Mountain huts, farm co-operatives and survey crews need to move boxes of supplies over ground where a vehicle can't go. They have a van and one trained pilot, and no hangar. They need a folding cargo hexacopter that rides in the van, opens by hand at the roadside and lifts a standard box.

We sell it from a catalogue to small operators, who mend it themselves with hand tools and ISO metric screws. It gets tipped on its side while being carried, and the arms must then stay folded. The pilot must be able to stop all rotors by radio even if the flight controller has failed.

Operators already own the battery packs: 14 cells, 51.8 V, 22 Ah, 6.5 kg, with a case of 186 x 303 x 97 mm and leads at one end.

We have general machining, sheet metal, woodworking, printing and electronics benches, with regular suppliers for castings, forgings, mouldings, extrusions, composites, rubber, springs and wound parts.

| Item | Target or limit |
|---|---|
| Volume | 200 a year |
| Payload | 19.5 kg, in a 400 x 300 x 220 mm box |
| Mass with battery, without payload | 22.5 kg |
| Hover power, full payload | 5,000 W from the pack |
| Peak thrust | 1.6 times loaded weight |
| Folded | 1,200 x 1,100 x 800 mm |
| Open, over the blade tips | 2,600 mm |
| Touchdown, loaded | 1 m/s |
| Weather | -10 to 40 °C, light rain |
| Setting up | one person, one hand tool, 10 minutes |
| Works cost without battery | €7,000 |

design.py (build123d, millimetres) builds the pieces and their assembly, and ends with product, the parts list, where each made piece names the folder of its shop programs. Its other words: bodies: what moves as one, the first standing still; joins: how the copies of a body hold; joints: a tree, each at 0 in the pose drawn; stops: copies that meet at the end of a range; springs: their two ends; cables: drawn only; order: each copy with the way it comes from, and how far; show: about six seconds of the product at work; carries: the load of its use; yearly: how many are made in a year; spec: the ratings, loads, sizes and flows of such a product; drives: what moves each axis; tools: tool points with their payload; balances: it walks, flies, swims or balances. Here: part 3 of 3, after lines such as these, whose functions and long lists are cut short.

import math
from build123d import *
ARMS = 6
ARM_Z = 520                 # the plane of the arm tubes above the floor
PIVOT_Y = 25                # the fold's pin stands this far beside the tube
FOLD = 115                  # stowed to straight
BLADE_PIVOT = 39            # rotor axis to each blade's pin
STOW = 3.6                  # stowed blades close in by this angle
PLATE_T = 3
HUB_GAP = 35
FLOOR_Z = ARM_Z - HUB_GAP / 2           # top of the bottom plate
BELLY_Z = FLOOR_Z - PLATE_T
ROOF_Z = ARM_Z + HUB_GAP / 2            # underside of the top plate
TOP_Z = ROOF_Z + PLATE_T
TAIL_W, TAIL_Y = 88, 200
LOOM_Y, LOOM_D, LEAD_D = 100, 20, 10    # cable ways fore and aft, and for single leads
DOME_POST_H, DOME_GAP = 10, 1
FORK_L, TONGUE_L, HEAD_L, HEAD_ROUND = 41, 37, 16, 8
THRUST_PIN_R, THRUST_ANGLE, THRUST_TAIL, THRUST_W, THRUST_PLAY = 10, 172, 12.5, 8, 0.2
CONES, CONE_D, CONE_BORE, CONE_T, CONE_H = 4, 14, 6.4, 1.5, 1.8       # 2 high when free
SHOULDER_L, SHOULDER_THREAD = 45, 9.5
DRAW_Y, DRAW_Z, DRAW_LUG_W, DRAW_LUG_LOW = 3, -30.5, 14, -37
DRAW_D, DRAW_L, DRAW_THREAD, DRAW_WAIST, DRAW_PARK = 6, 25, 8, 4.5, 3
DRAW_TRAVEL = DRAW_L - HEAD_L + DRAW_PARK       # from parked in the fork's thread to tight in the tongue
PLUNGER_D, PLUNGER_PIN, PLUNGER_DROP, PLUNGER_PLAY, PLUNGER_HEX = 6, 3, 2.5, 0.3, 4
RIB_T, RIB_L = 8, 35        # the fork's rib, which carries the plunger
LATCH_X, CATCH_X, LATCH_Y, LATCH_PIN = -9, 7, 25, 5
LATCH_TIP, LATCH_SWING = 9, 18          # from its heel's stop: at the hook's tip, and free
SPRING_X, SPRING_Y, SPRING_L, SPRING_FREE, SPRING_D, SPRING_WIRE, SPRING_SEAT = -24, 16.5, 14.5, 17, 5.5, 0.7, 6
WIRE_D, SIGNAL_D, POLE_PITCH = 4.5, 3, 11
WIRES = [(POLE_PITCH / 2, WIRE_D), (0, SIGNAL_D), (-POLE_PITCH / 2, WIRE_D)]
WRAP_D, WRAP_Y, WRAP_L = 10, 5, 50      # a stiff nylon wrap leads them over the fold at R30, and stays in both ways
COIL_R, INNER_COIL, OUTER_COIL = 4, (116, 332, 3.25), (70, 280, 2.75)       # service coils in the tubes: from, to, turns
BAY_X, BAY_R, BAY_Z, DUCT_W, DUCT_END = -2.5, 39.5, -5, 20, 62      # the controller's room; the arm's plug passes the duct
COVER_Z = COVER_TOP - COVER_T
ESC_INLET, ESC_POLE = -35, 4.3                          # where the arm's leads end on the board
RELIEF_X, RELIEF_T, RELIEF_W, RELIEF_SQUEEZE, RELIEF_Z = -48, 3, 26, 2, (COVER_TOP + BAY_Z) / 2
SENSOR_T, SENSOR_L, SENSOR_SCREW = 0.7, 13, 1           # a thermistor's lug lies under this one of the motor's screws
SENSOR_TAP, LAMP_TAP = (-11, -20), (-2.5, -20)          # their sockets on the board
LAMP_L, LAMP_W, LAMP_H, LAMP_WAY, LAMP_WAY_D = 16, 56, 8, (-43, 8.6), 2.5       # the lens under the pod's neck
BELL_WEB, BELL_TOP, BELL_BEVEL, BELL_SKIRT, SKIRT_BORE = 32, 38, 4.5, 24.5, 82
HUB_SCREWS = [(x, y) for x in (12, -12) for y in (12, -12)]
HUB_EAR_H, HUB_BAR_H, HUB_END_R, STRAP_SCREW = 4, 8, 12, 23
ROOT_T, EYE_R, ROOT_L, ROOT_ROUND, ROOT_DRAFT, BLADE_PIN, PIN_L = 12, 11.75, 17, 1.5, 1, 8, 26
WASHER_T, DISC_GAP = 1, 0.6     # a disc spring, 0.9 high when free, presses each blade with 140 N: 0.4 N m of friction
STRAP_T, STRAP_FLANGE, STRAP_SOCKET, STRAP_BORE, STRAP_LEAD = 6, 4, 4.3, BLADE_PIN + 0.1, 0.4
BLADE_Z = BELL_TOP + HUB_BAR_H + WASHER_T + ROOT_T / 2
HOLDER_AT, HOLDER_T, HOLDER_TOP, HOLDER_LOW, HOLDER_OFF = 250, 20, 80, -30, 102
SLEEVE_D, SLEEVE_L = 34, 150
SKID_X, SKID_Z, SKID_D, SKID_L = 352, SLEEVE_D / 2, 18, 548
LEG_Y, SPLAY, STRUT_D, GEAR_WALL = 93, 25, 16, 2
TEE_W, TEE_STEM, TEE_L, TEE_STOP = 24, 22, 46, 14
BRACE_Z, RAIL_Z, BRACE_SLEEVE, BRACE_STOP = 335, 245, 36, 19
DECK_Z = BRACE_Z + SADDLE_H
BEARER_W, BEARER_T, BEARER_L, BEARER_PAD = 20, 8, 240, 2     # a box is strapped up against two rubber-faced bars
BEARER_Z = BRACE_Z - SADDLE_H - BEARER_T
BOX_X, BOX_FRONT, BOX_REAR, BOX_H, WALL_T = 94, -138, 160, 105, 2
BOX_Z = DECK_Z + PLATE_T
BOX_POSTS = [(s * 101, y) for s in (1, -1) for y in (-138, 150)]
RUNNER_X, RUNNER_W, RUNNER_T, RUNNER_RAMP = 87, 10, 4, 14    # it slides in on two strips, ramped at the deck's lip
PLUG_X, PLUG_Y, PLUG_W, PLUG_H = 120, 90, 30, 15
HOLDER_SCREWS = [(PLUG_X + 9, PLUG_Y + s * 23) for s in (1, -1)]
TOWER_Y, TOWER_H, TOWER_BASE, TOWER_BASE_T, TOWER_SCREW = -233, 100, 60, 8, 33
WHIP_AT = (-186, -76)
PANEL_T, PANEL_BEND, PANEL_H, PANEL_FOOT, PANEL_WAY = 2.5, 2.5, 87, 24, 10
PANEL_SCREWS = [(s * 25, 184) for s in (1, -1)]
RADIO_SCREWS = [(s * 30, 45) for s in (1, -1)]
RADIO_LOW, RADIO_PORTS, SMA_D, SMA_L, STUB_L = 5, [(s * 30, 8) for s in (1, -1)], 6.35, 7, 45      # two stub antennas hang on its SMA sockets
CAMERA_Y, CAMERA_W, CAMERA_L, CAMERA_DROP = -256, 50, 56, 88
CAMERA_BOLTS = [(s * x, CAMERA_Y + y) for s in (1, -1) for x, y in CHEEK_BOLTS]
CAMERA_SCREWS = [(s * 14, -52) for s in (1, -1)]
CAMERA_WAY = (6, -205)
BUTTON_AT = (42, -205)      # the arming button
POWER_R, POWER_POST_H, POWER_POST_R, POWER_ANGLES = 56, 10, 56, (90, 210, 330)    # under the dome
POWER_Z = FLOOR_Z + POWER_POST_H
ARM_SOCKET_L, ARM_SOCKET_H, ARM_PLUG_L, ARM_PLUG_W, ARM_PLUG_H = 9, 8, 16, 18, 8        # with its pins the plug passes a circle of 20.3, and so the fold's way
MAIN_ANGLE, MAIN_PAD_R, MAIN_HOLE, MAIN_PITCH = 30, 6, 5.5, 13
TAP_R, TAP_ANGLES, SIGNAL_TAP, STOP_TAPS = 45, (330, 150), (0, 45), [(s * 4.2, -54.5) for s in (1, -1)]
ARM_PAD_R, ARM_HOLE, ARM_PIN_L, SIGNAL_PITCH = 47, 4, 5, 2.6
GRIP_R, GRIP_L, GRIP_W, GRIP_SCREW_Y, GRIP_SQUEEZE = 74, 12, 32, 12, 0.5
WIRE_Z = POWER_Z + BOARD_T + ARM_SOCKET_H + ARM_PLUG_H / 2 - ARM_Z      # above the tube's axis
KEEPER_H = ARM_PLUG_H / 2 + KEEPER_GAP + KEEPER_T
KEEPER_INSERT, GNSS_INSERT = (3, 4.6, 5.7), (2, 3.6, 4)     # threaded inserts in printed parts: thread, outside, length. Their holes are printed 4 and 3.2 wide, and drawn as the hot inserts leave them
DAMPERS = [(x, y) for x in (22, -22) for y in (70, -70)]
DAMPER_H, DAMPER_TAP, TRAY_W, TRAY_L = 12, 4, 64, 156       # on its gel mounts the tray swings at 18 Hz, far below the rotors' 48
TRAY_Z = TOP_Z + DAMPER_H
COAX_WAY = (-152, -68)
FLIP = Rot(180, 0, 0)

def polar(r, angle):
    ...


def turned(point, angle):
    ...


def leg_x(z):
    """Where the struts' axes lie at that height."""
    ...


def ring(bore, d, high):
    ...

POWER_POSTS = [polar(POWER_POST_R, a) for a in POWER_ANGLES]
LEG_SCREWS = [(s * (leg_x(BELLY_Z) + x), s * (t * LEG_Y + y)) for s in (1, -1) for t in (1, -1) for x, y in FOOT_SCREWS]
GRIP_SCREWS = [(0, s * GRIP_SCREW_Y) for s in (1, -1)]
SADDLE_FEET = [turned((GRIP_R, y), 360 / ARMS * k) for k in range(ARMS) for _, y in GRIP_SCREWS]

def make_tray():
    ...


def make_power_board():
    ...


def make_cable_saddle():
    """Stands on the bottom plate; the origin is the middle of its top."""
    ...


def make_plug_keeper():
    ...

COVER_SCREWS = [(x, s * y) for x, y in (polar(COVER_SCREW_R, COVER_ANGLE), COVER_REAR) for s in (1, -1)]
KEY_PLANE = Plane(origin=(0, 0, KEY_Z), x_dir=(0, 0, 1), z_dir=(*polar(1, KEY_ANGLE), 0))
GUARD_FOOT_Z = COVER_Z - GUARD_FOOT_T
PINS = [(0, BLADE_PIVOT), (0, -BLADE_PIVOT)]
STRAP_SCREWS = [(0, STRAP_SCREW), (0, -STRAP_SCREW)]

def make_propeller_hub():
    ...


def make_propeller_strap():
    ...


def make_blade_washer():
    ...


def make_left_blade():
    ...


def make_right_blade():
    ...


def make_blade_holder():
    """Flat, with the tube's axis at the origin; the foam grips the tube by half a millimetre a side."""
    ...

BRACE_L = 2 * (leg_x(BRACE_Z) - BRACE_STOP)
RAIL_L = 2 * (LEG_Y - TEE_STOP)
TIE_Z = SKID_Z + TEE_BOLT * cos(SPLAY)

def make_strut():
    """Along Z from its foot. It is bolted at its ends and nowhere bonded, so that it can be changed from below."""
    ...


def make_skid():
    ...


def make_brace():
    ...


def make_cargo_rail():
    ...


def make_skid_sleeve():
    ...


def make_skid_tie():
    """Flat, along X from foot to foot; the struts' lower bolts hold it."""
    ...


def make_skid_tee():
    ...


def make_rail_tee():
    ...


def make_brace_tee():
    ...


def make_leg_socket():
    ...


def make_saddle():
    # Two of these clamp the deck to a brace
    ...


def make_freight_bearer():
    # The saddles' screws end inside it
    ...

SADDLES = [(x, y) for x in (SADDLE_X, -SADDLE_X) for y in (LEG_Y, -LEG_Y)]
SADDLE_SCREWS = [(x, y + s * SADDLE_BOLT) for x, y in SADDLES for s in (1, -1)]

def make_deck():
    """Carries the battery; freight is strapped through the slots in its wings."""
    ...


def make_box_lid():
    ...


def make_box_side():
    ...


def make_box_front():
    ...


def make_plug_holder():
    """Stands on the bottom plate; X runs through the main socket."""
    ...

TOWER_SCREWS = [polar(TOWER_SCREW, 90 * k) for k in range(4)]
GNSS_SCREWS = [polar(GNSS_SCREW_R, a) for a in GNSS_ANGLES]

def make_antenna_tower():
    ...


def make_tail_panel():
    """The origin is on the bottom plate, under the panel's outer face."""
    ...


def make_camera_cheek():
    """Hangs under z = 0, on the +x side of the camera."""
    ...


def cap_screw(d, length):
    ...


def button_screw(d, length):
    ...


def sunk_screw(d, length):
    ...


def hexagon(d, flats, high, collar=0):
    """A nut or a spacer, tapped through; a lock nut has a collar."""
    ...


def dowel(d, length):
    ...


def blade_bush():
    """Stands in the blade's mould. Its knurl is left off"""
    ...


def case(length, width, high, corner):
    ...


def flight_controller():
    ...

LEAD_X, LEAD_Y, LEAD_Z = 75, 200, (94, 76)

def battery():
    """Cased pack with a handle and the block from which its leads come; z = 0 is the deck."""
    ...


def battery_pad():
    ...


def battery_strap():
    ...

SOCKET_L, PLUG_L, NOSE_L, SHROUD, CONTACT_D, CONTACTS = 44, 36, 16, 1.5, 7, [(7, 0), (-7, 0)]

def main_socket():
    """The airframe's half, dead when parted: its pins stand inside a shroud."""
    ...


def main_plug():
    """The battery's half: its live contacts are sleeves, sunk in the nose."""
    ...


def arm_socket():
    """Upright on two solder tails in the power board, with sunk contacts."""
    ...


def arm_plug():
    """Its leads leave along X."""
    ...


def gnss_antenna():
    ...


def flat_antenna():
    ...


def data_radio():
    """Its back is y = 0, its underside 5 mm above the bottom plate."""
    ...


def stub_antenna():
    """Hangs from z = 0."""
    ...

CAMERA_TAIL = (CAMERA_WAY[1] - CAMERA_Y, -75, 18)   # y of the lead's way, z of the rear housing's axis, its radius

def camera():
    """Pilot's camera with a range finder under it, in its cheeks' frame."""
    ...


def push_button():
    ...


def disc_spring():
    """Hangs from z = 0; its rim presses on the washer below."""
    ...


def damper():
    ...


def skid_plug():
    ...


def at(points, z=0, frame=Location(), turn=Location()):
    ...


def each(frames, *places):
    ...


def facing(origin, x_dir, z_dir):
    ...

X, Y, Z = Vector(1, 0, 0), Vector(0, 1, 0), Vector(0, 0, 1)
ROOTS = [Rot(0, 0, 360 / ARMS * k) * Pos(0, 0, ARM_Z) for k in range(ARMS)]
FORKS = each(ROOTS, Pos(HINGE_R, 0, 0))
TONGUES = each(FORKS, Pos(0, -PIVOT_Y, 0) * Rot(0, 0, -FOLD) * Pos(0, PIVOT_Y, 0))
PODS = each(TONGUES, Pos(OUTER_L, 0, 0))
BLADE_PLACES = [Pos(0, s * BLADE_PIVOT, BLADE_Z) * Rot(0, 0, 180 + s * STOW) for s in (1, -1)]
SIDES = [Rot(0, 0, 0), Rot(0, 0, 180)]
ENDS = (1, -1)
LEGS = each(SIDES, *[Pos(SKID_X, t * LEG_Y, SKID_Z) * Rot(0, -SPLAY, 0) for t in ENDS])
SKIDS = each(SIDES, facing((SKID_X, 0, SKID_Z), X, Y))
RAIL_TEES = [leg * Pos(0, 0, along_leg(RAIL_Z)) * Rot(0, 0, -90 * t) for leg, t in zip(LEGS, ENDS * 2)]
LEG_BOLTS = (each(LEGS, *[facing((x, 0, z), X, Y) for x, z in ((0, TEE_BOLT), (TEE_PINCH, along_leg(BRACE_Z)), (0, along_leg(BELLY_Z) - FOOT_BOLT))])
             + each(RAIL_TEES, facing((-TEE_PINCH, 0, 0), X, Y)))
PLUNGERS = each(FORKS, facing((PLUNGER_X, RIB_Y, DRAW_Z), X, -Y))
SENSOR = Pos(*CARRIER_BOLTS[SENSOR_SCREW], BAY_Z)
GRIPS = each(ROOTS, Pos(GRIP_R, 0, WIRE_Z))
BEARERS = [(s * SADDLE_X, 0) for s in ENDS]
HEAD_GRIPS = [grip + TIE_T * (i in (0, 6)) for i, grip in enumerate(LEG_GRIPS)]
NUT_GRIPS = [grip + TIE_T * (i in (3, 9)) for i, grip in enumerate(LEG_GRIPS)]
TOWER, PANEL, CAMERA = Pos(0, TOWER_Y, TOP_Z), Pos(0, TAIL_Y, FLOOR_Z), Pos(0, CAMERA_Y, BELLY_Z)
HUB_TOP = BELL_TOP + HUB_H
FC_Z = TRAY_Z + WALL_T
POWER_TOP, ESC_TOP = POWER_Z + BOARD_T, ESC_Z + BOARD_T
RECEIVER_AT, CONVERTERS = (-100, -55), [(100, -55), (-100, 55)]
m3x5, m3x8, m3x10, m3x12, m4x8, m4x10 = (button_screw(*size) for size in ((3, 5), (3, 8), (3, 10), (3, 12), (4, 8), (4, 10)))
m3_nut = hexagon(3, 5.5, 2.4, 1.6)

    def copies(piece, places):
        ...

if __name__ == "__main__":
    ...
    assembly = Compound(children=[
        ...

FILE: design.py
        *copies(m3x12, each(PODS, *at(COVER_SCREWS, GUARD_FOOT_Z, turn=FLIP))),  # Cover screw

        *copies(make_propeller_hub(), each(PODS, Pos(0, 0, BELL_TOP))),  # Propeller hub
        *copies(cap_screw(3, 10), each(PODS, *at(HUB_SCREWS, BELL_TOP + HUB_EAR_H))),  # Hub screw
        *copies(dowel(BLADE_PIN, PIN_L), each(PODS, *at(PINS, BELL_TOP))),  # Blade pin
        *copies(make_blade_washer(), each(PODS, *at(PINS, BELL_TOP + HUB_BAR_H), *at(PINS, HUB_TOP - DISC_GAP - WASHER_T))),  # Blade washer
        *copies(disc_spring(), each(PODS, *at(PINS, HUB_TOP))),  # Disc spring
        *copies(make_left_blade(), each(PODS[0::2], *BLADE_PLACES)),  # Left blade
        *copies(make_right_blade(), each(PODS[1::2], *BLADE_PLACES)),  # Right blade
        *copies(blade_bush(), each(PODS, *BLADE_PLACES)),  # Blade bush
        *copies(make_propeller_strap(), each(PODS, Pos(0, 0, HUB_TOP))),  # Propeller strap
        *copies(cap_screw(4, 16), each(PODS, *at(STRAP_SCREWS, HUB_TOP + STRAP_T))),  # Strap screw
        *copies(make_blade_holder(), each(PODS, facing((-HOLDER_AT - HOLDER_T / 2, 0, 0), Y, X))),  # Blade holder

        *copies(make_leg_socket(), each(SIDES, *[facing((leg_x(BELLY_Z), t * LEG_Y, BELLY_Z), X, -Y) for t in ENDS])),  # Leg socket
        *copies(m4x10, at(LEG_SCREWS, FLOOR_Z)),  # Leg screw
        *copies(make_strut(), each(LEGS, Pos(0, 0, TEE_STOP))),  # Strut
        *copies(make_brace_tee(), each(SIDES, *[facing((leg_x(BRACE_Z), t * LEG_Y, BRACE_Z), -X, Y) for t in ENDS])),  # Brace tee
        *copies(make_rail_tee(), RAIL_TEES),  # Rail tee
        *copies(make_skid_tee(), each(LEGS, facing((0, 0, 0), Z, Y))),  # Skid tee
        *copies(button_screw(3, 30), [bolt * Pos(0, 0, grip) for bolt, grip in zip(LEG_BOLTS, HEAD_GRIPS)]),  # Leg bolt

        *copies(m3_nut, [bolt * Pos(0, 0, -grip) * FLIP for bolt, grip in zip(LEG_BOLTS, NUT_GRIPS)]),  # Leg nut
        *copies(make_brace(), [facing((-BRACE_L / 2, t * LEG_Y, BRACE_Z), Y, X) for t in ENDS]),  # Brace
        *copies(make_cargo_rail(), each(SIDES, facing((leg_x(RAIL_Z), -RAIL_L / 2, RAIL_Z), X, Y))),  # Cargo rail
        *copies(make_skid(), each(SKIDS, Pos(0, 0, -SKID_L / 2))),  # Skid
        *copies(make_skid_sleeve(), each(SKIDS, Pos(0, 0, SKID_L / 2 - SLEEVE_L), Pos(0, 0, -SKID_L / 2))),  # Skid sleeve
        *copies(skid_plug(), each(SKIDS, Pos(0, 0, SKID_L / 2), FLIP * Pos(0, 0, SKID_L / 2))),  # Skid plug
        *copies(make_skid_tie(), each(SIDES, facing((0, LEG_Y + TEE_STEM / 2, TIE_Z), X, Y))),  # Skid tie

        Pos(0, 0, DECK_Z) * make_deck(),  # Deck-1
        *copies(make_saddle(), at(SADDLES, BRACE_Z) + at(SADDLES, BRACE_Z, turn=FLIP)),  # Saddle
        *copies(sunk_screw(3, 30), at(SADDLE_SCREWS, BOX_Z)),  # Saddle screw
        *copies(make_freight_bearer(), at(BEARERS, BEARER_Z)),  # Freight bearer
        *copies(case(BEARER_W, BEARER_L, BEARER_PAD, 1), at(BEARERS, BEARER_Z - BEARER_PAD)),  # Bearer pad
        *copies(make_box_side(), [facing((x, 0, BOX_Z), Y, X) for x in (BOX_X, -BOX_X - WALL_T)]),  # Box side
        facing((0, BOX_FRONT + WALL_T, BOX_Z), X, -Y) * make_box_front(),  # Box front-1
        Pos(0, 0, BOX_Z + BOX_H) * make_box_lid(),  # Box lid-1
        *copies(hexagon(4, 7, BOX_H), at(BOX_POSTS, BOX_Z)),  # Box post
        *copies(m4x10, at(BOX_POSTS, DECK_Z, turn=FLIP) + at(BOX_POSTS, BOX_Z + BOX_H + WALL_T)),  # Box screw
        *copies(battery_pad(), at([(s * RUNNER_X, 0) for s in ENDS], BOX_Z)),  # Battery pad
        Pos(0, 0, BOX_Z) * battery(),  # Battery-1
        Pos(0, 0, BOX_Z) * battery_strap(),  # Battery strap-1
        Pos(PLUG_X, PLUG_Y, FLOOR_Z) * make_plug_holder(),  # Plug holder-1
        Pos(PLUG_X, PLUG_Y, ARM_Z) * main_socket(),  # Main socket-1
        Pos(PLUG_X + SOCKET_L, PLUG_Y, ARM_Z) * main_plug(),  # Main plug-1

        Pos(0, 0, POWER_Z) * make_power_board(),  # Power board-1
        *copies(hexagon(3, 5.5, POWER_POST_H), at(POWER_POSTS, FLOOR_Z)),  # Power post
        *copies(m3x8, at(POWER_POSTS, BELLY_Z, turn=FLIP)),  # Power post screw
        *copies(m3x5, at(POWER_POSTS, POWER_TOP) + at(DAMPERS, FC_Z)),  # Upper screw
        *copies(button_screw(3, 6), at(DAMPERS, ROOF_Z, turn=FLIP)),  # Damper screw
        *copies(arm_socket(), each(ROOTS, Pos(ARM_PAD_R, 0, POWER_TOP - ARM_Z))),  # Arm socket
        *copies(arm_plug(), each(ROOTS, Pos(ARM_PAD_R, 0, POWER_TOP + ARM_SOCKET_H - ARM_Z))),  # Arm plug
        *copies(make_cable_saddle(), GRIPS),  # Cable saddle
        *copies(ring(*KEEPER_INSERT), each(GRIPS, *at(GRIP_SCREWS, -KEEPER_INSERT[2]), *at(GRIP_SCREWS, FLOOR_Z - ARM_Z - WIRE_Z))),  # Keeper insert
        *copies(make_plug_keeper(), GRIPS),  # Plug keeper
        *copies(m3x12, each(GRIPS, *at(GRIP_SCREWS, KEEPER_H)) + at(SADDLE_FEET, BELLY_Z, turn=FLIP)),  # Keeper screw
        *copies(damper(), at(DAMPERS, TOP_Z)),  # Damper
        Pos(0, 0, TRAY_Z) * make_tray(),  # Tray-1
        Pos(0, 0, FC_Z) * flight_controller(),  # Flight controller-1
        Pos(*RECEIVER_AT, TOP_Z) * case(46, 30, 14, 3),  # Receiver-1
        *copies(case(46, 30, 16, 3), at(CONVERTERS, TOP_Z)),  # Converter
        Pos(*BUTTON_AT, BELLY_Z) * FLIP * push_button(),  # Arming button-1
        Pos(*BUTTON_AT, BELLY_Z) * FLIP * hexagon(7, 10, 2),  # Button nut-1
        TOWER * make_antenna_tower(),  # Antenna tower-1
        *copies(cap_screw(3, 16), at(TOWER_SCREWS, TOWER_BASE_T, TOWER)),  # Tower bolt
        TOWER * Pos(0, 0, TOWER_H) * gnss_antenna(),  # Satellite antenna-1
        *copies(ring(*GNSS_INSERT), at(GNSS_SCREWS, TOWER_H - GNSS_INSERT[2], TOWER)),  # Antenna insert
        *copies(cap_screw(2, 6), at(GNSS_SCREWS, TOWER_H + 3, TOWER)),  # Antenna screw
        Pos(*WHIP_AT, TOP_Z) * flat_antenna(),  # Radio antenna-1
        Pos(*WHIP_AT, ROOF_Z) * FLIP * hexagon(6, 10, 3),  # Antenna nut-1
        PANEL * make_tail_panel(),  # Tail panel-1
        PANEL * data_radio(),  # Data radio-1
        *copies(stub_antenna(), at(RADIO_PORTS, RADIO_LOW, PANEL)),  # Stub antenna
        *copies(make_camera_cheek(), each([CAMERA], *SIDES)),  # Camera cheek
        CAMERA * camera(),  # Camera-1
        *copies(m3x8, [PANEL * facing((x, -PANEL_T, z), X, -Y) for x, z in RADIO_SCREWS]
                + [CAMERA * facing((s * (CAMERA_W / 2 + PANEL_T), y, z), Y, s * X) for s in ENDS for y, z in CAMERA_SCREWS]),  # Unit screw
        *copies(m3x12, at(HOLDER_SCREWS, FLOOR_Z + 4) + at(PANEL_SCREWS, FLOOR_Z + PANEL_T) + at(CAMERA_BOLTS, FLOOR_Z)),  # Bracket bolt
        *copies(m3_nut, at(HOLDER_SCREWS + PANEL_SCREWS, BELLY_Z, turn=FLIP) + at(CAMERA_BOLTS, BELLY_Z - PANEL_T, turn=FLIP) + at(TOWER_SCREWS, -PLATE_T, TOWER, FLIP)),  # Bracket nut
    ])


# ================= Product =================
EVERY_ARM = range(ARMS)
CARBON, LAMINATE = "carbon fibre epoxy", "phenolic laminate"
ALLOY, BLACK = "aluminium 6061-T6", "#18181a anodised"
WEAVE, MATT = "#2b2a28 plastic", "#1e1e1e plastic"


def made(material, finish, *names):
    return {name: {"folder": name.lower().replace(" ", "_"), "material": material, "finish": finish} for name in names}


def standard(code, finish, *names):
    return {name: {"bought": code, "finish": finish} for name in names}


def unit(code, material, finish, grams, *threads):
    return {"bought": code, "material": material, "finish": finish, "grams": grams, "threads": list(threads)}


def thread(d, start, end, male=False):
    return {"male": male, "d": d, "pitch": {2: 0.4, 3: 0.5, 4: 0.7, 5: 0.8, 6: 1, SMA_D: 0.706, 7: 0.75}[d], "from": list(start), "to": list(end)}


def spacer(d, length, material, finish, grams):
    return unit(f"hexagon spacer M{d} x {length}, tapped both ends", material, finish, grams, thread(d, (0, 0, 0), (0, 0, length)))


def threaded_insert(d, outside, length, grams):
    return unit(f"brass heat-set insert M{d} x {length}, {outside} outside", "brass C360", "brass", grams, thread(d, (0, 0, 0), (0, 0, length)))


def named(name, first, last=None):
    return [f"{name}-{n}" for n in range(first, (last or first) + 1)]


def of(k, name, count=1):
    """The copies of a piece that belong to arm k."""
    return named(name, k * count + 1, (k + 1) * count)


def one(k, name):
    return f"{name}-{k + 1}"


def blades(k):
    return of(k // 2, ("Left blade", "Right blade")[k % 2], 2)


def spot(frame, *point):
    return [round(v, 3) for v in (frame * Pos(*point)).position]


def way(frame, *direction):
    return [round(v, 6) for v in (frame * Pos(Vector(*direction).normalized())).position - frame.position]


def put(copies, direction=None, travel=40):
    step = {"put": [copies] if isinstance(copies, str) else copies}
    return step | {"from": list(direction), "travel": travel} if direction else step


def group(name, *steps):
    return {"group": name, "steps": list(steps)}


def lead(d, finish, *stops):
    """stops: (body, frame, point, direction)."""
    return {"d": d, "finish": finish, "through": [[body, spot(frame, *point), way(frame, *heading)] for body, frame, point, heading in stops]}


def hub_lead(d, finish, *stops):
    return lead(d, finish, *[("frame", Location(), *stop) for stop in stops])


ABOVE, BELOW = (0, 0, 1), (0, 0, -1)
BRIGHT, DARK = "stainless steel", "blackened steel"
MOTOR = "frameless outer-rotor motor 8120, 36 slots, 40 poles, 100 rpm/V, 51.8 V 3300 W, 34 A continuous, keyed bore, 180 C winding, 150 C magnets"
PLUNGER = "spring-loaded index plunger M6, 3 mm pin, with pull knob"

pieces = {
    **made(CARBON, WEAVE, "Inner tube", "Outer tube"),                      # ordered for at least 400 MPa and 70 GPa in bending; the bores' ends are rounded and sealed, for the leads' sake
    **made(LAMINATE, WEAVE, "Bottom plate", "Top plate", "Deck", "Box side", "Box front", "Box lid", "Tray", "Strut", "Skid", "Brace", "Cargo rail"),
    **made(ALLOY, BLACK, "Hinge fork", "Hinge tongue", "Pod base", "Pod cap", "Stator carrier", "Rotor cap", "Leg socket", "Brace tee", "Rail tee", "Skid tee", "Root clamp", "Saddle",
           "Freight bearer"),
    **made("aluminium 6063-T6", BLACK, "Controller cover"),
    **made("aluminium 7075-T6", BLACK, "Propeller hub", "Propeller strap", "Latch"),
    **made("aluminium 5052-H32", BLACK, "Tail panel", "Camera cheek", "Skid tie"),
    **made("stainless steel 303", BRIGHT, "Motor shaft", "Bearing spacer", "Rotor collar"),
    **made("stainless steel 304", BRIGHT, "Latch spring"),
    **made("stainless spring steel 301", BRIGHT, "Thrust plate"),
    **made("ABS", "#343230 plastic", "Dome"),                               # its sheet is capped with ASA against sunlight
    **made("PA6-GF30", "#4a4a48 plastic", "Left blade", "Right blade"),
    **made("PA6", MATT, "Guard"),                                           # unfilled, so that the thin cage bends under a knock
    **made("PA12", "#262624 plastic", "Antenna tower", "Plug holder", "Cable saddle", "Plug keeper"),
    **made("acetal (POM)", MATT, "Blade washer"),
    **made("foam", "#2e2b26 plastic", "Blade holder", "Skid sleeve"),
    **made("silicone", "grey plastic", "Cover gasket", "Cable relief"),
    **made("FR4", "green plastic", "Controller board", "Power board"),      # the power board is lacquered, with its sockets masked
    # Every screw that stays in tapped metal is thread-locked.
    **standard("ISO4762 M4x25", DARK, "Root bolt"),
    **standard("ISO7380 M4x10", BRIGHT, "Motor screw", "Leg screw", "Box screw"),
    **standard("ISO7380 M4x10", DARK, "Plate screw"),
    **standard("ISO7380 M4x8", DARK, "Dome post screw"),
    **standard("ISO7380 M4x6", DARK, "Dome screw"),
    **standard("ISO7380 M5x10", BRIGHT, "Shaft screw"),                     # it carries the thrust, and no drive torque
    **standard("ISO7380 M3x30", DARK, "Leg bolt"),
    **standard("ISO7380 M3x12", BRIGHT, "Bracket bolt", "Cover screw", "Keeper screw"),
    **standard("ISO7380 M3x10", BRIGHT, "Post screw"),
    **standard("ISO7380 M3x8", DARK, "Power post screw", "Unit screw"),
    **standard("ISO7380 M3x6", DARK, "Damper screw", "Controller screw"),
    **standard("ISO7380 M3x5", BRIGHT, "Tube screw", "Upper screw"),
    **standard("ISO4762 M3x10", BRIGHT, "Hub screw"),
    **standard("ISO4762 M3x10", DARK, "Fork screw", "Tongue screw"),
    **standard("ISO4762 M3x16", BRIGHT, "Tower bolt"),
    **standard("ISO4762 M4x16", BRIGHT, "Cap screw", "Strap screw"),
    **standard("ISO10642 M3x30", DARK, "Saddle screw"),
    **standard("ISO4762 M2x6", DARK, "Antenna screw"),
    **standard("ISO7040 M5", DARK, "Hinge nut"),
    **standard("ISO10511 M3", DARK, "Leg nut", "Bracket nut"),
    **standard("ISO4035 M6", BRIGHT, "Antenna nut"),
    **standard("ISO2338 5x18", BRIGHT, "Latch pin", "Catch pin"),
    **standard("ISO2338 8x26", BRIGHT, "Blade pin"),
    **standard("ISO2338 4x8", BRIGHT, "Tube pin", "Thrust pin"),
    **standard("ISO2338 3x6", BRIGHT, "Stator key", "Carrier pin"),
    **standard("BEARING 6001", BRIGHT, "Lower bearing outer ring", "Lower bearing inner ring"),     # ordered with seals, as 6001-2RS
    **standard("BEARING 6901", BRIGHT, "Upper bearing outer ring", "Upper bearing inner ring"),
    "Arming button": unit("sealed latching panel switch 30 V 0.5 A, gold contacts, closed to run, with M7 x 0.75 bush", "ABS", MATT, 3, thread(7, (0, 0, 4), (0, 0, -PLATE_T), True)),
    "Button nut": unit("panel nut M7 x 0.75", "brass C360", BRIGHT, 0.8, thread(7, (0, 0, 0), (0, 0, 2))),
    "Shaft washer": unit("ISO 7093 washer 5.3 x 15 x 1.2", "stainless steel 304", BRIGHT, 1.5),
    "Disc spring": unit("disc spring DIN 2093 C16, 16 x 8.2 x 0.4, 0.9 free", "stainless steel 304", BRIGHT, 0.5) | {"flexible": True},
    "Hinge screw": unit("ISO 7379 shoulder screw 6 x 45, M5, class 12.9, zinc flake", "alloy steel 42CrMo4", "zinc steel", 13,
                        thread(5, (0, 0, -SHOULDER_L), (0, 0, -SHOULDER_L - SHOULDER_THREAD), True)),
    "Controller spacer": unit("nylon spacer 3.2 x 6 x 1", "PA6", "white plastic", 0.03),
    "Hinge bush": unit("flanged solid bronze bush 6 x 8 x 8", "phosphor bronze", "bronze", 1.8),
    "Thrust sleeve": unit("hardened stainless spacer bush 6 x 8 x 7", "stainless steel 420", BRIGHT, 1.2),
    "Hinge shim": unit("DIN 988 shim ring 6 x 12 x 0.3", "stainless spring steel 301", BRIGHT, 0.2),
    "Hinge washer": unit("DIN 988 hardened support washer 5 x 10 x 1", "spring steel", "zinc steel", 0.5),
    "Hinge spring": unit("conical spring washer DIN 6796 M6, 14 x 6.4 x 1.5, 2 free", "spring steel", "zinc steel", 1.4),
    "Draw screw": unit("captive socket screw M6 x 25, head 12 x 12, A4-80", "stainless steel 316", DARK, 14, thread(DRAW_D, (0, 0, DRAW_THREAD - DRAW_L), (0, 0, -DRAW_L), True)),
    "Plunger body": unit(PLUNGER, "stainless steel 303", DARK, 3, thread(PLUNGER_D, (0, 0, 0), (0, 0, -RIB_T), True)),
    "Plunger pin": unit(PLUNGER, "stainless steel 303", MATT, 5),
    "Blade bush": unit("knurled solid bronze moulding insert, plain bore, 8 x 12 x 12", "phosphor bronze", "bronze", 6),
    "Motor sensor": unit("NTC thermistor 10 k in an M4 ring lug, with lead and three-way plug", "brass C260", "brass", 1),
    "Pod lamp": unit("sealed LED position lamp 12 V 1 W, with gasket, lead and two-way plug", "PC", "#c9c6bb plastic", 8),
    "Thermal pad": unit("two-part silicone gap filler, 3.5 W/m K, cured in place", "silicone", "grey plastic", 12),
    "Phase socket": unit("gold-plated board socket for a 3.5 mm pin, 70 A, its contact floating 0.4 mm", "brass C360", "brass", 1),
    "Dome seal": unit("self-adhesive EPDM foam tape 5 x 1.5", "foam", "black rubber", 2),
    "Bearer pad": unit("self-adhesive non-slip rubber strip 20 x 240 x 2", "rubber", "black rubber", 11),
    "Stator": unit(MOTOR, "electrical steel M270-35A", "copper", 345),
    "Magnet ring": unit(MOTOR, "mild steel S235", "#18181a paint", 150),
    "Hub post": spacer(3, HUB_GAP, ALLOY, BLACK, 2),
    "Shelf post": spacer(3, HUB_GAP, "brass C360", "brass", 6),
    "Power post": spacer(3, POWER_POST_H, ALLOY, BLACK, 0.6),
    "Dome post": spacer(4, DOME_POST_H, ALLOY, BLACK, 1),
    "Box post": spacer(4, BOX_H, ALLOY, BLACK, 10),
    "Keeper insert": threaded_insert(*KEEPER_INSERT, 0.5),
    "Antenna insert": threaded_insert(*GNSS_INSERT, 0.2),
    "Damper": unit("waisted silicone gel mount 10 x 12, 0.35 N/mm, M3 both ends", "silicone", "black rubber", 2,
                   thread(3, (0, 0, 0), (0, 0, DAMPER_TAP)), thread(3, (0, 0, DAMPER_H), (0, 0, DAMPER_H - DAMPER_TAP))),
    "Grommet": unit("silicone grommet for a 5.5 mm hole and a 3.5 mm pin", "silicone", "black rubber", 0.1),
    "Loom grommet": unit("push-in rubber grommet for a 20 mm hole in a 3 mm panel", "rubber", "black rubber", 1.5),
    "Lead grommet": unit("push-in rubber grommet for a 10 mm hole in a 3 mm panel", "rubber", "black rubber", 0.5),
    "Battery pad": unit("self-adhesive nylon glide strip 10 x 4, bevelled at one end", "PA6", MATT, 12),
    "Skid plug": unit("rubber tube plug 18", "rubber", "black rubber", 2),
    "Battery": unit("lithium polymer battery 14S 51.8 V 22 Ah 25 C, with fuse, protection and thermistor", "ABS", MATT, 6500),
    "Battery strap": unit("hook-and-loop strap 25 x 400", "fabric", MATT, 8) | {"flexible": True},
    "Main socket": unit("keyed anti-spark inlet with two shrouded pins, 180 A, 400 A peak", "PA6", MATT, 30),
    "Main plug": unit("keyed anti-spark plug with two sunk sleeves, 180 A, 400 A peak", "PA6", MATT, 28),
    "Arm socket": unit("keyed upright board socket, two poles of 45 A, 90 A peak, and three signal contacts", "PA6", "yellow plastic", 5),
    "Arm plug": unit("keyed angled cable plug, two poles of 45 A, 90 A peak, and three signal pins", "PA6", "yellow plastic", 6),
    "Flight controller": unit("flight controller module with three inertial sensors, barometer and two supply inputs, 5 V 3 W", "ABS", "#d9661f plastic", 75),
    "Receiver": unit("radio control receiver with a normally open relay output, 5 V 1 W", "ABS", MATT, 18),
    "Converter": unit("step-down converter module, 100 V input, to 5 V 5 A and 12 V 2 A, fused", ALLOY, BLACK, 45),
    "Satellite antenna": unit("helical GNSS receiver with compass, 5 V 1 W", "ABS", "#2a2a2a plastic", 45),
    "Radio antenna": unit("flat 900 MHz antenna with M6 stud", "ABS", "#33322f plastic", 25, thread(6, (0, 0, 0), (0, 0, -9), True)),
    "Data radio": unit("video and telemetry radio module 12 V 8 W", ALLOY, BLACK, 110, *[thread(3, (x, 0, z), (x, 7, z)) for x, z in RADIO_SCREWS],
                       *[thread(SMA_D, (x, y, RADIO_LOW), (x, y, RADIO_LOW - SMA_L), True) for x, y in RADIO_PORTS]),
    "Stub antenna": unit("2.4 GHz stub antenna with SMA plug", "ABS", MATT, 5, thread(SMA_D, (0, 0, 0), (0, 0, -SMA_L - 1))),
    "Camera": unit("pilot's camera with range finder, 12 V 4 W", "ABS", MATT, 220,
                   *[thread(3, (s * CAMERA_W / 2, y, z), (s * (CAMERA_W / 2 - 7), y, z)) for s in ENDS for y, z in CAMERA_SCREWS]),
}

bodies, joints, joins, stops, springs, drives = {"frame": ["Bottom plate-1"]}, [], [], [], [], []
ALL_OPEN = {f"fold {k + 1}": FOLD for k in EVERY_ARM}
DRAWN = DRAW_TRAVEL * 360
ALL_DRAWN = ALL_OPEN | {f"draw screw {k + 1}": DRAWN for k in EVERY_ARM}
ALL_LOCKED = ALL_DRAWN | {f"plunger {k + 1}": PLUNGER_DROP for k in EVERY_ARM}
FLIGHT = 90 + STOW
EASED = (25, 10, 3)         # each pod lies across its neighbour's fold, so the next arms give way by these angles
for k in EVERY_ARM:
    n, fork, pod = k + 1, FORKS[k], PODS[k]
    arm, rotor = f"arm {n}", f"rotor {n}"
    bodies[f"latch {n}"], bodies[f"draw screw {n}"], bodies[f"plunger {n}"] = of(k, "Latch"), of(k, "Draw screw"), of(k, "Plunger pin")
    bodies[arm] = [copy for name, count in (
        ("Hinge tongue", 1), ("Hinge bush", 2), ("Catch pin", 1), ("Tongue screw", 1), ("Outer tube", 1), ("Pod base", 1), ("Pod cap", 1), ("Cap screw", 4), ("Grommet", 3), ("Stator carrier", 1),
        ("Motor screw", 4), ("Stator", 1), ("Lower bearing outer ring", 1), ("Upper bearing outer ring", 1), ("Controller cover", 1), ("Thermal pad", 1), ("Controller board", 1),
        ("Controller spacer", 2), ("Controller screw", 2), ("Phase socket", 3), ("Cover gasket", 1), ("Cable relief", 2), ("Guard", 1), ("Cover screw", 4),
        ("Stator key", 1), ("Carrier pin", 1), ("Motor sensor", 1), ("Pod lamp", 1))
        for copy in of(k, name, count)] + of(k + ARMS, "Tube screw") + of(k + ARMS, "Tube pin")
    bodies[rotor] = [copy for name, count in (
        ("Rotor cap", 1), ("Magnet ring", 1), ("Motor shaft", 1), ("Lower bearing inner ring", 1), ("Upper bearing inner ring", 1), ("Bearing spacer", 1), ("Rotor collar", 1),
        ("Shaft washer", 1), ("Shaft screw", 1), ("Propeller hub", 1), ("Hub screw", 4), ("Blade pin", 2), ("Disc spring", 2), ("Propeller strap", 1), ("Strap screw", 2))
        for copy in of(k, name, count)] + of(k, "Blade washer", 4)[:2]
    bodies[f"holder {n}"] = of(k, "Blade holder")
    cleared = ALL_LOCKED | {f"holder {n}.slide": HOLDER_OFF, f"holder {n}.turn": 180}
    joints += [
        {"name": f"latch {n}", "type": "hinge", "on": "frame", "moves": f"latch {n}", "at": spot(fork, LATCH_X, LATCH_Y, 0), "axis": ABOVE, "range": [0, LATCH_SWING]},
        # Open, the draw screw holds the arm, and the latch secures it; stowed, the pivot's sprung friction does.
        {"name": f"fold {n}", "type": "hinge", "on": "frame", "moves": arm, "at": spot(fork, 0, -PIVOT_Y, 0), "axis": ABOVE, "range": [0, FOLD],
         "holds_by": [of(k, "Hinge bush", 2)[1], one(k, "Thrust plate")],
         "after": {f"latch {n}": LATCH_SWING} | {f"fold {(n + i) % ARMS + 1}": angle for i, angle in enumerate(EASED)}},
        {"name": f"draw screw {n}", "type": "screw", "on": "frame", "moves": f"draw screw {n}", "at": spot(fork, -HEAD_L, DRAW_Y, DRAW_Z), "axis": way(fork, 1, 0, 0), "pitch": 1,
         "range": [0, DRAWN], "after": ALL_OPEN},
        {"name": f"plunger {n}", "type": "slide", "on": "frame", "moves": f"plunger {n}", "at": spot(PLUNGERS[k], 0, 0, 0), "axis": way(fork, 0, 1, 0),
         "range": [0, PLUNGER_DROP], "after": ALL_DRAWN},
        {"name": f"holder {n}", "type": "turn-slide", "on": arm, "moves": f"holder {n}", "at": spot(pod, -HOLDER_AT, 0, 0), "axis": way(pod, -1, 0, 0),
         "range": {"slide": [0, HOLDER_OFF], "turn": [0, 180]}, "after": {f"holder {n}.slide": HOLDER_OFF}, "holds_by": [one(k, "Blade holder"), one(k, "Outer tube")]},
        {"name": rotor, "type": "hinge", "on": arm, "moves": rotor, "at": spot(pod, 0, 0, 0), "axis": BELOW if k % 2 else ABOVE,
         "after": cleared | {f"blade {n}{side}": FLIGHT for side in "ab"}}]
    for side, s, copy, bush, washer, disc in zip("ab", ENDS, blades(k), of(k, "Blade bush", 2), of(k, "Blade washer", 4)[2:], of(k, "Disc spring", 2)):
        bodies[f"blade {n}{side}"] = [copy, bush, washer]
        joins.append([copy, bush, "overmould"])
        joints.append({"name": f"blade {n}{side}", "type": "hinge", "on": rotor, "moves": f"blade {n}{side}", "at": spot(pod, 0, s * BLADE_PIVOT, BLADE_Z), "axis": [0, 0, -s],
                       "range": [0, 2 * FLIGHT], "after": cleared, "holds_by": [disc, washer]})
    stops += [{"joint": f"fold {n}", "at": end, "between": [one(k, "Hinge tongue"), one(k, "Hinge fork")]} for end in (0, FOLD)]
    stops += [{"joint": f"latch {n}", "at": end, "between": [one(k, "Latch"), one(k, "Hinge fork")]} for end in (0, LATCH_SWING)]
    stops.append({"joint": f"draw screw {n}", "at": DRAWN, "between": [one(k, "Draw screw"), one(k, "Hinge fork")]})
    springs.append({"copy": one(k, "Latch spring"), "from": ["frame", spot(fork, SPRING_X, SPRING_Y, 0)], "to": [f"latch {n}", spot(fork, SPRING_X, SPRING_Y + SPRING_L, 0)]})
    # 100 rpm/V gives 0.095 N m an ampere: 34 A rated, 63 A peak. The motor sheds 2.5 W/K by bell, base and vents. At the rated 3.2 N m, a steady climb, it loses 170 W and
    # rises 68 K, which winding, magnets, ring and bearing seats bear in air of 40 C. With the full payload a rotor hovers at 72 N, 2,900 rpm and 2.5 N m: 78% of that, and 42 K.
    # At 4,000 rpm it lifts 133 N, for seconds. The controller reads the thermistor, and takes the current back to rated above 105 C.
    drives.append({"joint": rotor, "by": [one(k, "Stator"), one(k, "Magnet ring")], "rated": 3.2, "peak": 6, "speed": 4000 * 6, "brake": False})
    joins += [[one(k, a), one(k, b), how] for a, b, how in (
        ("Inner tube", "Hinge fork", "glue"), ("Outer tube", "Hinge tongue", "glue"), ("Outer tube", "Pod cap", "clamp"), ("Latch pin", "Hinge fork", "press"),
        ("Catch pin", "Hinge tongue", "press"), ("Stator", "Stator carrier", "glue"), ("Magnet ring", "Rotor cap", "press"), ("Motor shaft", "Rotor cap", "press"),
        ("Thrust pin", "Hinge fork", "press"), ("Stator key", "Stator carrier", "press"), ("Carrier pin", "Pod base", "press"),
        ("Lower bearing outer ring", "Stator carrier", "press"), ("Upper bearing outer ring", "Stator carrier", "press"))]
    joins += [[bush, one(k, "Hinge tongue"), "press"] for bush in of(k, "Hinge bush", 2)]
    joins += [[lining, one(k, "Cable saddle"), "press"] for lining in of(k, "Keeper insert", 4)]
    joins += [[lining, one(k, "Pod base"), "press"] for lining in of(k, "Grommet", 3)]
    joins += [[pin, one(k, "Propeller hub"), "press"] for pin in of(k, "Blade pin", 2)]
    joins += [[one(k, "Inner tube"), clamp, "clamp"] for clamp in of(k, "Root clamp", 4)[1::2]]
    joins += [[contact, one(k, "Controller board"), "solder"] for contact in of(k, "Phase socket", 3)]
    joins += [[one(k, "Tube pin"), of(k, "Root clamp", 4)[0], "press"], [one(k + ARMS, "Tube pin"), one(k, "Pod base"), "press"], [one(k, "Arm socket"), "Power board-1", "solder"],
              [one(k, "Arm plug"), one(k, "Arm socket"), "press"]]      # its sprung contacts grip it, and the keeper shuts it in
for leg in range(len(LEGS)):
    skid = one(leg // 2, "Skid")
    joins += [[one(leg, "Skid tee"), skid, "glue"], [one(leg, "Skid sleeve"), skid, "glue"], [one(leg, "Skid plug"), skid, "press"],
              [one(leg, "Rail tee"), one(leg // 2, "Cargo rail"), "glue"], [one(leg, "Brace tee"), one((leg + leg // 2) % 2, "Brace"), "glue"]]
    joins += [[one(leg, fitting), one(leg, "Strut"), "clamp"] for fitting in ("Brace tee", "Rail tee")]
joins += [["Main socket-1", "Plug holder-1", "glue"], *[[pad, "Deck-1", "glue"] for pad in named("Battery pad", 1, 2)],
          *[[lining, "Antenna tower-1", "press"] for lining in named("Antenna insert", 1, 3)],
          ["Dome seal-1", "Top plate-1", "glue"], *[[one(k, "Bearer pad"), one(k, "Freight bearer"), "glue"] for k in range(2)],
          *[[lining, "Top plate-1", "press"] for lining in named("Loom grommet", 1, 2) + named("Lead grommet", 1, 2)], ["Lead grommet-3", "Bottom plate-1", "press"],
          ["Main plug-1", "Main socket-1", "press"],        # its sprung contacts hold it, and a hand pulls it out
          ["Battery strap-1", "Deck-1", "tie"],             # closed by hook and loop
          ["Flight controller-1", "Tray-1", "glue"], *[[box, "Top plate-1", "glue"] for box in ("Receiver-1", "Converter-1", "Converter-2")]]     # on double-sided foam tape


def arm_steps(k):
    """One arm with its pod, built on the bench. The controller comes with its leads, reliefs, wrap and plug; the plug is passed through the duct, and on through each tube.
    The leads get their coils as they go in. Sensor and lamp are plugged in before the cover closes."""
    n, fork, tongue = k + 1, FORKS[k], TONGUES[k]
    c = lambda name, count=1: of(k, name, count)
    return group(
        f"arm {n}", put(c("Pod base")), put(of(k + ARMS, "Tube pin"), BELOW), put(c("Grommet", 3) + c("Carrier pin"), ABOVE),
        group(f"motor {n}", put(c("Stator carrier")), put(c("Stator key"), way(PODS[k], *KEY_PLANE.z_dir), 10),
              put(c("Upper bearing outer ring") + c("Upper bearing inner ring"), BELOW), put(c("Bearing spacer"), BELOW),
              put(c("Lower bearing outer ring") + c("Lower bearing inner ring"), BELOW), put(c("Stator"), ABOVE), put(c("Rotor collar"), ABOVE),
              group(f"bell {n}", put(c("Rotor cap")), put(c("Motor shaft"), ABOVE, 50), put(c("Magnet ring"), BELOW)), put(f"@bell {n}", ABOVE, 50),
              put(c("Shaft washer"), BELOW), put(c("Shaft screw"), BELOW)),
        put(f"@motor {n}", ABOVE), put(c("Motor sensor"), BELOW), put(c("Motor screw", 4), BELOW),
        group(f"controller {n}", put(c("Controller cover")), put(c("Cover gasket"), ABOVE), put(c("Controller spacer", 2), ABOVE),
              put(c("Thermal pad")) | {"in_place": "poured"}, group(f"board {n}", put(c("Controller board")), put(c("Phase socket", 3), ABOVE)), put(f"@board {n}", ABOVE),
              put(c("Controller screw", 2), ABOVE)),
        *[put(layer, BELOW) for layer in c("Cable relief", 2)], put(f"@controller {n}", BELOW), put(c("Guard") + c("Pod lamp"), BELOW, 80), put(c("Cover screw", 4), BELOW),
        group(f"outer tube {n}", put(c("Hinge tongue")), put(c("Hinge bush", 2)[:1], ABOVE), put(c("Hinge bush", 2)[1:], BELOW), put(c("Catch pin"), ABOVE),
              put(c("Outer tube"), way(tongue, 1, 0, 0)), put(of(k + ARMS, "Tube screw") + c("Tongue screw"), ABOVE)),
        put(f"@outer tube {n}", ABOVE), put(c("Pod cap"), ABOVE), put(c("Cap screw", 4), ABOVE),
        group(f"inner tube {n}", put(c("Hinge fork")), put(c("Inner tube"), way(fork, -1, 0, 0)), put(c("Tube screw") + c("Fork screw", 2), ABOVE),
              put(c("Latch spring"), way(fork, 0, 1, 0)), put(c("Latch"), way(fork, 0, 1, 0)), put(c("Latch pin"), ABOVE),
              put(c("Thrust pin"), BELOW), put(c("Thrust plate"), way(fork, *polar(-1, THRUST_ANGLE), 0), 20), put(c("Draw screw"), way(fork, -1, 0, 0)),
              put(c("Plunger body") + c("Plunger pin"), way(fork, 0, -1, 0), 20)),
        put(f"@inner tube {n}", way(fork, 0, 1, 0)), put(c("Hinge screw"), ABOVE, 60),
        *[put(part, BELOW, 30) for part in c("Thrust sleeve") + c("Hinge shim") + c("Hinge spring", CONES) + c("Hinge washer") + c("Hinge nut")])


def propeller_steps(k):
    c = lambda name, count=1: of(k, name, count)
    return [group(f"hub {k + 1}", put(c("Propeller hub")), put(c("Blade pin", 2), ABOVE)), put(f"@hub {k + 1}", ABOVE), put(c("Hub screw", 4), ABOVE),
            put(c("Blade washer", 4)[:2], ABOVE),
            *[step for copy, bush in zip(blades(k), c("Blade bush", 2)) for step in (group(f"moulded {copy}", put(bush), put(copy, ABOVE)), put(f"@moulded {copy}", ABOVE))],
            put(c("Blade washer", 4)[2:], ABOVE), put(c("Disc spring", 2), ABOVE),
            put(c("Propeller strap"), ABOVE), put(c("Strap screw", 2), ABOVE)]


def saddle_steps(k):
    inserts = of(k, "Keeper insert", 4)
    return [group(f"saddle {k + 1}", put(one(k, "Cable saddle")), put(inserts[:2], ABOVE), put(inserts[2:], BELOW)), put(f"@saddle {k + 1}", ABOVE)]


def bolt_steps(numbers):
    return [step for i in numbers for step in (put(one(i, "Leg bolt"), way(LEG_BOLTS[i], 0, 0, 1)), put(one(i, "Leg nut"), way(LEG_BOLTS[i], 0, 0, -1), 10))]


def leg_steps(leg):
    down = way(LEGS[leg], 0, 0, -1)
    return [group(f"leg {leg + 1}", put(one(leg, "Strut")), put(one(leg, "Leg socket"), way(LEGS[leg], 0, 0, 1)), put(one(leg, "Brace tee"), down, 400),
                  put(one(leg, "Rail tee"), down, 300), put(one(leg, "Skid tee"), down), *bolt_steps([3 * leg + 1, 3 * leg + 2, 3 * len(LEGS) + leg]))]


def side_steps(side):
    first, second, aft = 2 * side, 2 * side + 1, way(SIDES[side], 0, 1, 0)
    fore = [-v for v in aft]
    return [group(f"side {side + 1}", put(one(side, "Cargo rail")), *leg_steps(first), put(f"@leg {first + 1}", aft), *leg_steps(second), put(f"@leg {second + 1}", fore),
                  put(one(side, "Skid"), aft, 400), put(one(first, "Skid sleeve"), aft, 160), put(one(second, "Skid sleeve"), fore, 160),
                  put(one(first, "Skid plug"), aft), put(one(second, "Skid plug"), fore))]


FROM_AFT = {"path": [[0, 0, 15], [0, 400, 0]]}
order = [
    *side_steps(0), put("@side 1"), put(named("Brace", 1, 2), (-1, 0, 0)), *side_steps(1), put("@side 2", (-1, 0, 0)),
    put("Skid tie-1", (0, 1, 0)), put("Skid tie-2", (0, -1, 0)), *bolt_steps(range(0, 3 * len(LEGS), 3)),
    put(named("Saddle", 1, 4), ABOVE), group("box", put("Deck-1"), put(named("Box post", 1, 4), ABOVE), put(named("Box screw", 1, 4), BELOW)), put("@box") | FROM_AFT,
    put(named("Saddle", 5, 8), BELOW), put(named("Freight bearer", 1, 2), BELOW), put(named("Saddle screw", 1, 8), ABOVE), put(named("Bearer pad", 1, 2), BELOW),
    put(named("Battery pad", 1, 2), ABOVE), put(named("Box side", 1, 2), ABOVE), put("Box front-1", ABOVE), put("Box lid-1") | FROM_AFT,
    put(named("Box screw", 5, 8), ABOVE),
    group("floor", put("Bottom plate-1"), put(named("Hub post", 1, 4) + named("Shelf post", 1, 2) + named("Power post", 1, 3), ABOVE),
          put(named("Post screw", 1, 6) + named("Power post screw", 1, 3), BELOW), put(["Arming button-1", "Lead grommet-3"], ABOVE), put("Button nut-1", BELOW, 12),
          put(named("Root clamp", 1, 4 * ARMS)[0::2], ABOVE), put(named("Tube pin", 1, ARMS) + named("Plate screw", 1, 4 * ARMS), BELOW),
          *[step for k in EVERY_ARM for step in saddle_steps(k)], put(named("Keeper screw", 2 * ARMS + 1, 4 * ARMS), BELOW),
          group("power", put("Power board-1"), put(named("Arm socket", 1, ARMS), ABOVE)), put("@power", ABOVE), put(named("Upper screw", 1, 3), ABOVE),
          group("tail", put("Tail panel-1"), put("Data radio-1", (0, 1, 0)), put(named("Unit screw", 1, 2), (0, -1, 0))), put("@tail", ABOVE),
          put(named("Stub antenna", 1, 2), BELOW, 12),
          put(named("Camera cheek", 1, 2), BELOW), put(named("Bracket bolt", 3, 8), ABOVE), put(named("Bracket nut", 3, 8), BELOW, 10),
          put("Camera-1", BELOW, 90), put(named("Unit screw", 3, 4), (1, 0, 0)), put(named("Unit screw", 5, 6), (-1, 0, 0))),
    put("@floor", ABOVE, 150), put(named("Leg screw", 1, 16), ABOVE),
    group("inlet", put("Plug holder-1"), put("Main socket-1", (1, 0, 0))), put("@inlet", ABOVE), put(named("Bracket bolt", 1, 2), ABOVE), put(named("Bracket nut", 1, 2), BELOW, 10),
    *[step for k in EVERY_ARM for step in (arm_steps(k), put(f"@arm {k + 1}", ABOVE, 120), put(of(k, "Root clamp", 4)[1::2], ABOVE), put(of(k, "Root bolt", 4) + of(k, "Arm plug"), ABOVE))],
    put(named("Plug keeper", 1, ARMS), ABOVE), put(named("Keeper screw", 1, 2 * ARMS), ABOVE),
    group("roof", put("Top plate-1"), put(named("Dome post", 1, 3) + named("Damper", 1, 4), ABOVE), put(named("Dome post screw", 1, 3) + named("Damper screw", 1, 4), BELOW),
          put(named("Loom grommet", 1, 2) + named("Lead grommet", 1, 2), ABOVE), put("Dome seal-1", ABOVE),
          put("Antenna tower-1", ABOVE), put(named("Antenna insert", 1, 3), ABOVE), put(named("Tower bolt", 1, 4), ABOVE), put(named("Bracket nut", 9, 12), BELOW, 10), put("Radio antenna-1", ABOVE), put("Antenna nut-1", BELOW, 10)),
    put("@roof", ABOVE, 80), put(named("Plate screw", 4 * ARMS + 1, 8 * ARMS) + named("Post screw", 7, 12), ABOVE),
    put("Tray-1", ABOVE), put(named("Upper screw", 4, 7), ABOVE), put(["Flight controller-1", "Receiver-1", "Converter-1", "Converter-2", "Satellite antenna-1"], ABOVE),
    put(named("Antenna screw", 1, 3), ABOVE), put("Dome-1", ABOVE, 150), put(named("Dome screw", 1, 3), ABOVE, 60),
    *[step for k in EVERY_ARM for step in propeller_steps(k)],
    put("Battery-1", (0, 1, 0), 340), put("Battery strap-1") | {"in_place": "threaded"}, put("Main plug-1", (1, 0, 0), 70),
    *[put(one(k, "Blade holder")) | {"path": [[HOLDER_OFF * v for v in way(PODS[k], -1, 0, 0)], [0, 0, 120]]} for k in EVERY_ARM],
]

# Supply, 51.8 V: battery, 100 A in hover, 150 A for a climb and 380 A at most for seconds -> two 6 AWG leads -> anti-spark plug, the isolator -> power board.
# Pods, 51.8 V: power board -> a 70 A fuse for each arm -> arm plug -> two 12 AWG leads, 25 A in a climb -> controller board, 34 A rated and 63 A peak -> three sockets and pins -> stator.
#   The leads are held at the hub's saddle and at the pod's relief. As the arm opens, the wrap slides into the ways, and the 60 mm of slack swell the two coils from R4 to R8.
#   The bores leave room to R10.7, which is 110 mm. The coils push back with under 15 N; the saddle holds 100.
#   The motors have no brake or encoder; each controller finds its rotor from the phase voltages. Motor sensor, 3.3 V, and pod lamp, 12 V: each by its own lead to the controller board.
#   The sensor's plug is three-way, with its middle way empty, and the lamp's two-way, so that they can't be swapped.
# Throttle, 3.3 V: flight controller -> slack loom, plugged at both ends -> power board -> arm plug -> the arm's signal lead -> controller board.
# Avionics, 5 V 5 A: power board -> two converters, each on its own fuse -> the flight controller's two inputs -> receiver with its antenna, and satellite antenna.
# Video, 12 V 2 A: second converter -> data radio with its two antennas -> camera, whose video and range come back in the same lead. Telemetry: flight controller -> data radio.
# Run permit, 12 V 4 mA: power board -> arming button -> the receiver's relay -> a resistor and diode for each arm -> arm plug -> the arm's signal lead -> the enable pin of the
#   controller's gate supply, which is tied low there. Button or relay open, or any break on the way, stops the drives, whatever the flight controller does.
#   The button's lead ends in a two-way JST GH plug, the relay's in a three-way one with its middle way empty, so that they can't be swapped.
#   The flight controller reads the permit back through its loom, and a pod's lamp burns only while its gates are live.
#   The pilot closes the relay by radio, from outside the discs, and leaves it open while anyone is at the button or the plug.
RED, SHEATH = "#f0501e plastic", "black rubber"


def coil(body, frame, start, end, turns, phase):
    """Stops of a lead that winds about X, four to a turn."""
    count, swing = round(4 * turns), 2 * math.pi * COIL_R * turns
    return [(body, frame, (start + (end - start) * i / count, *polar(COIL_R, phase + 90 * i)), (end - start, *polar(swing, phase + 90 * i + 90))) for i in range(count + 1)]


def over_fold(k, y=0, z=0):
    """Stops of the wrap, or of a lead that lies so far off its middle."""
    return [(body, frame, (x, aside + y, z), X) for body, frame, x, aside in (
        ("frame", FORKS[k], -WRAP_L, 0), ("frame", FORKS[k], -8, WRAP_Y), (f"arm {k + 1}", TONGUES[k], 8, WRAP_Y), (f"arm {k + 1}", TONGUES[k], WRAP_L, 0))]


cables = []
for k in EVERY_ARM:
    arm, pod = f"arm {k + 1}", PODS[k]
    for (y, d), phase in zip(WIRES, (0, 90, 180)):
        cables.append(lead(
            d, RED if y > 0 else SHEATH, *[("frame", ROOTS[k], (x, y, WIRE_Z), X) for x in (ARM_PAD_R - ARM_SOCKET_L / 2 + ARM_PLUG_L, GRIP_R + GRIP_L / 2 + 2)],
            *coil("frame", ROOTS[k], *INNER_COIL, phase), *over_fold(k, *polar(WIRE_D - d / 2, phase + 90)), *coil(arm, TONGUES[k], *OUTER_COIL, phase + 90),
            (arm, pod, (-92, y, 0), (1, 0, -0.25)), (arm, pod, (-68, y, -8.2), (1, 0, -0.4)), *[(arm, pod, (RELIEF_X + s * RELIEF_T, y, RELIEF_Z), X) for s in (-1, 1)],
            (arm, pod, (ESC_INLET + 3, y * 2 * ESC_POLE / POLE_PITCH, ESC_TOP + d / 2), (1, 0, -0.2))))
    cables += [
        lead(WRAP_D, SHEATH, *over_fold(k)),
        lead(1.5, SHEATH, (arm, pod * SENSOR, (SENSOR_L, 0, -1.5), X),
             *[(arm, pod, (*point, BAY_Z - 6), heading) for point, heading in (((16, 0), -Y), ((0, -14), -X))], (arm, pod, (*SENSOR_TAP, ESC_TOP), -Z)),
        lead(1.5, SHEATH, *[(arm, pod, point, heading) for point, heading in (
            ((*LAMP_WAY, COVER_Z), Z), ((*LAMP_WAY, RELIEF_Z - 1), Z), ((-36, 4.5, BAY_Z - 2), (1, -0.6, 0)), ((-10, -12, BAY_Z - 2), (1, -1, 0)), ((*LAMP_TAP, ESC_TOP), -Z))])]

MAIN_D, INWARD = 7.5, (*polar(-1, MAIN_ANGLE), 0)
PLUG_END = PLUG_X + SOCKET_L + PLUG_L
cables += [
    hub_lead(MAIN_D, RED, ((LEAD_X, LEAD_Y + 5, BOX_Z + LEAD_Z[0]), X), ((182, 181, 470), (0.84, -0.48, 0.22)), ((276, 120, 497), (0.62, -0.74, 0.25)),
             ((268, 74, 515), (-0.9, -0.35, 0.25)), ((PLUG_END, PLUG_Y - 7, ARM_Z), -X)),
    hub_lead(MAIN_D, SHEATH, ((LEAD_X, LEAD_Y + 5, BOX_Z + LEAD_Z[1]), X), ((146, 198, 438), (0.9, -0.33, 0.27)), ((236, 138, 468), (0.6, -0.68, 0.42)),
             ((246, 100, 506), (-0.5, -0.35, 0.8)), ((PLUG_END, PLUG_Y + 7, ARM_Z), -X)),
    *[hub_lead(MAIN_D, finish, ((PLUG_X, PLUG_Y + s * 7, ARM_Z), -X), ((*turned((108, 8 + s * POLE_PITCH / 2), MAIN_ANGLE), ARM_Z), (-0.6, -0.8, 0)),
               ((*turned((45, s * POLE_PITCH / 2), MAIN_ANGLE), ARM_Z + 6), INWARD), ((*turned((MAIN_PAD_R, s * MAIN_PITCH / 2), MAIN_ANGLE), POWER_TOP + MAIN_D / 2), INWARD))
      for finish, s in zip((RED, SHEATH), (-1, 1))],
    hub_lead(4, SHEATH, ((*SIGNAL_TAP, POWER_TOP), Z), ((24, 42, TOP_Z + 3), (1, -0.1, 0.1)), ((52, 22, TOP_Z + 13), (0, -0.85, 0.5)), ((23, 4, FC_Z + 9), -X)),
    *[hub_lead(3, SHEATH, ((*polar(TAP_R, angle), POWER_TOP), Z), ((x - s * 23, y, TOP_Z + 10), s * X)) for s, angle, (x, y) in zip(ENDS, TAP_ANGLES, CONVERTERS)],
    *[hub_lead(3, SHEATH, ((x, y + s * 15, TOP_Z + 10), s * Y), ((s * 23, -s * 14, FC_Z + 9), -s * X)) for s, (x, y) in zip(ENDS, CONVERTERS)],
    hub_lead(3, SHEATH, ((RECEIVER_AT[0], RECEIVER_AT[1] + 15, TOP_Z + 9), Y), ((-23, -14, FC_Z + 9), X)),
    hub_lead(2, SHEATH, ((RECEIVER_AT[0] - 23, COAX_WAY[1] + 5, TOP_Z + 9), -X), ((*COAX_WAY, ROOF_Z), (-0.3, 0, -1)), ((WHIP_AT[0] + 14, WHIP_AT[1] + 3, ARM_Z - 4), (-1, -0.25, 0)),
             ((*WHIP_AT, TOP_Z - 9), Z)),
    hub_lead(2, SHEATH, ((RECEIVER_AT[0] + 23, RECEIVER_AT[1], TOP_Z + 7), X), ((-22, -50, TOP_Z + 5), X), ((*STOP_TAPS[1], POWER_TOP), -Z)),
    hub_lead(2, SHEATH, ((*BUTTON_AT, BELLY_Z + 14), Z), ((BUTTON_AT[0] - 10, BUTTON_AT[1] + 16, ARM_Z + 9), (-0.5, 0.85, 0)), ((10, -75, ARM_Z + 8), Y), ((*STOP_TAPS[0], POWER_TOP), -Z)),
    *[hub_lead(3, SHEATH, *start, ((x, LOOM_Y, TOP_Z), -Z), ((x, LOOM_Y + 22, ARM_Z), Y), ((x / 2, TAIL_Y - 20, ARM_Z), Y), ((x / 2, TAIL_Y, ARM_Z), Y)) for x, start in (
        (3, (((0, 47, FC_Z + 9), Y), ((0, 80, FC_Z + 9), Y))),
        (-3, (((CONVERTERS[1][0], CONVERTERS[1][1] + 15, TOP_Z + 10), Y), ((-25, LOOM_Y, TOP_Z + 14), X))))],
    hub_lead(3, SHEATH, ((0, TAIL_Y, ARM_Z - 2.4), -Y), ((0, TAIL_Y - 20, ARM_Z - 2.4), -Y), ((-8, 60, ARM_Z + 11), -Y), ((-8, -70, ARM_Z + 11), -Y),
             ((CAMERA_WAY[0], CAMERA_WAY[1] + 20, ARM_Z), -Y), ((*CAMERA_WAY, BELLY_Z), -Z), ((0, CAMERA_WAY[1], BELLY_Z + CAMERA_TAIL[1] + CAMERA_TAIL[2]), -Z)),
    hub_lead(3, SHEATH, ((0, -47, FC_Z + 9), -Y), ((0, -80, FC_Z + 9), -Y), ((0, -LOOM_Y, TOP_Z), -Z), ((0, -LOOM_Y - 22, ARM_Z), -Y),
             ((0, TOWER_Y + 20, ARM_Z), -Y), ((0, TOWER_Y, TOP_Z), Z), ((0, TOWER_Y, TOP_Z + TOWER_H), Z)),
]


def on_every_arm(*moves):
    return {name.format(k + 1): value for k in EVERY_ARM for name, value in moves}


product = {
    "name": "Folding cargo hexacopter", "yearly": 200, "balances": True,
    "pieces": pieces, "bodies": bodies, "joins": joins, "joints": joints, "stops": stops, "springs": springs, "drives": drives, "cables": cables, "order": order,
    "tools": [{"on": "Freight bearer-1", "at": [0, 0, BEARER_Z - BEARER_PAD], "payload_kg": 19.5}],
    "carries": [{"on": named(carrier, 1, 2), "newtons": 191} for carrier in ("Freight bearer", "Cargo rail")],
    "show": [{"move": on_every_arm(("holder {}.slide", HOLDER_OFF)), "seconds": 0.6},
             {"move": on_every_arm(("latch {}", LATCH_SWING)), "seconds": 0.2},
             {"move": ALL_OPEN, "seconds": 1.6},
             {"move": on_every_arm(("latch {}", 0), ("holder {}.turn", 180)), "seconds": 0.4},
             {"move": on_every_arm(("draw screw {}", DRAWN)), "seconds": 0.5},
             {"move": on_every_arm(("plunger {}", PLUNGER_DROP)), "seconds": 0.1},
             {"move": on_every_arm(("blade {}a", FLIGHT), ("blade {}b", FLIGHT)), "seconds": 0.8},
             {"move": on_every_arm(("rotor {}", 1080)), "seconds": 2.4, "steady": True}],
    "spec": {"grams": 22500, "volts": 51.8, "watts": 5000},
}
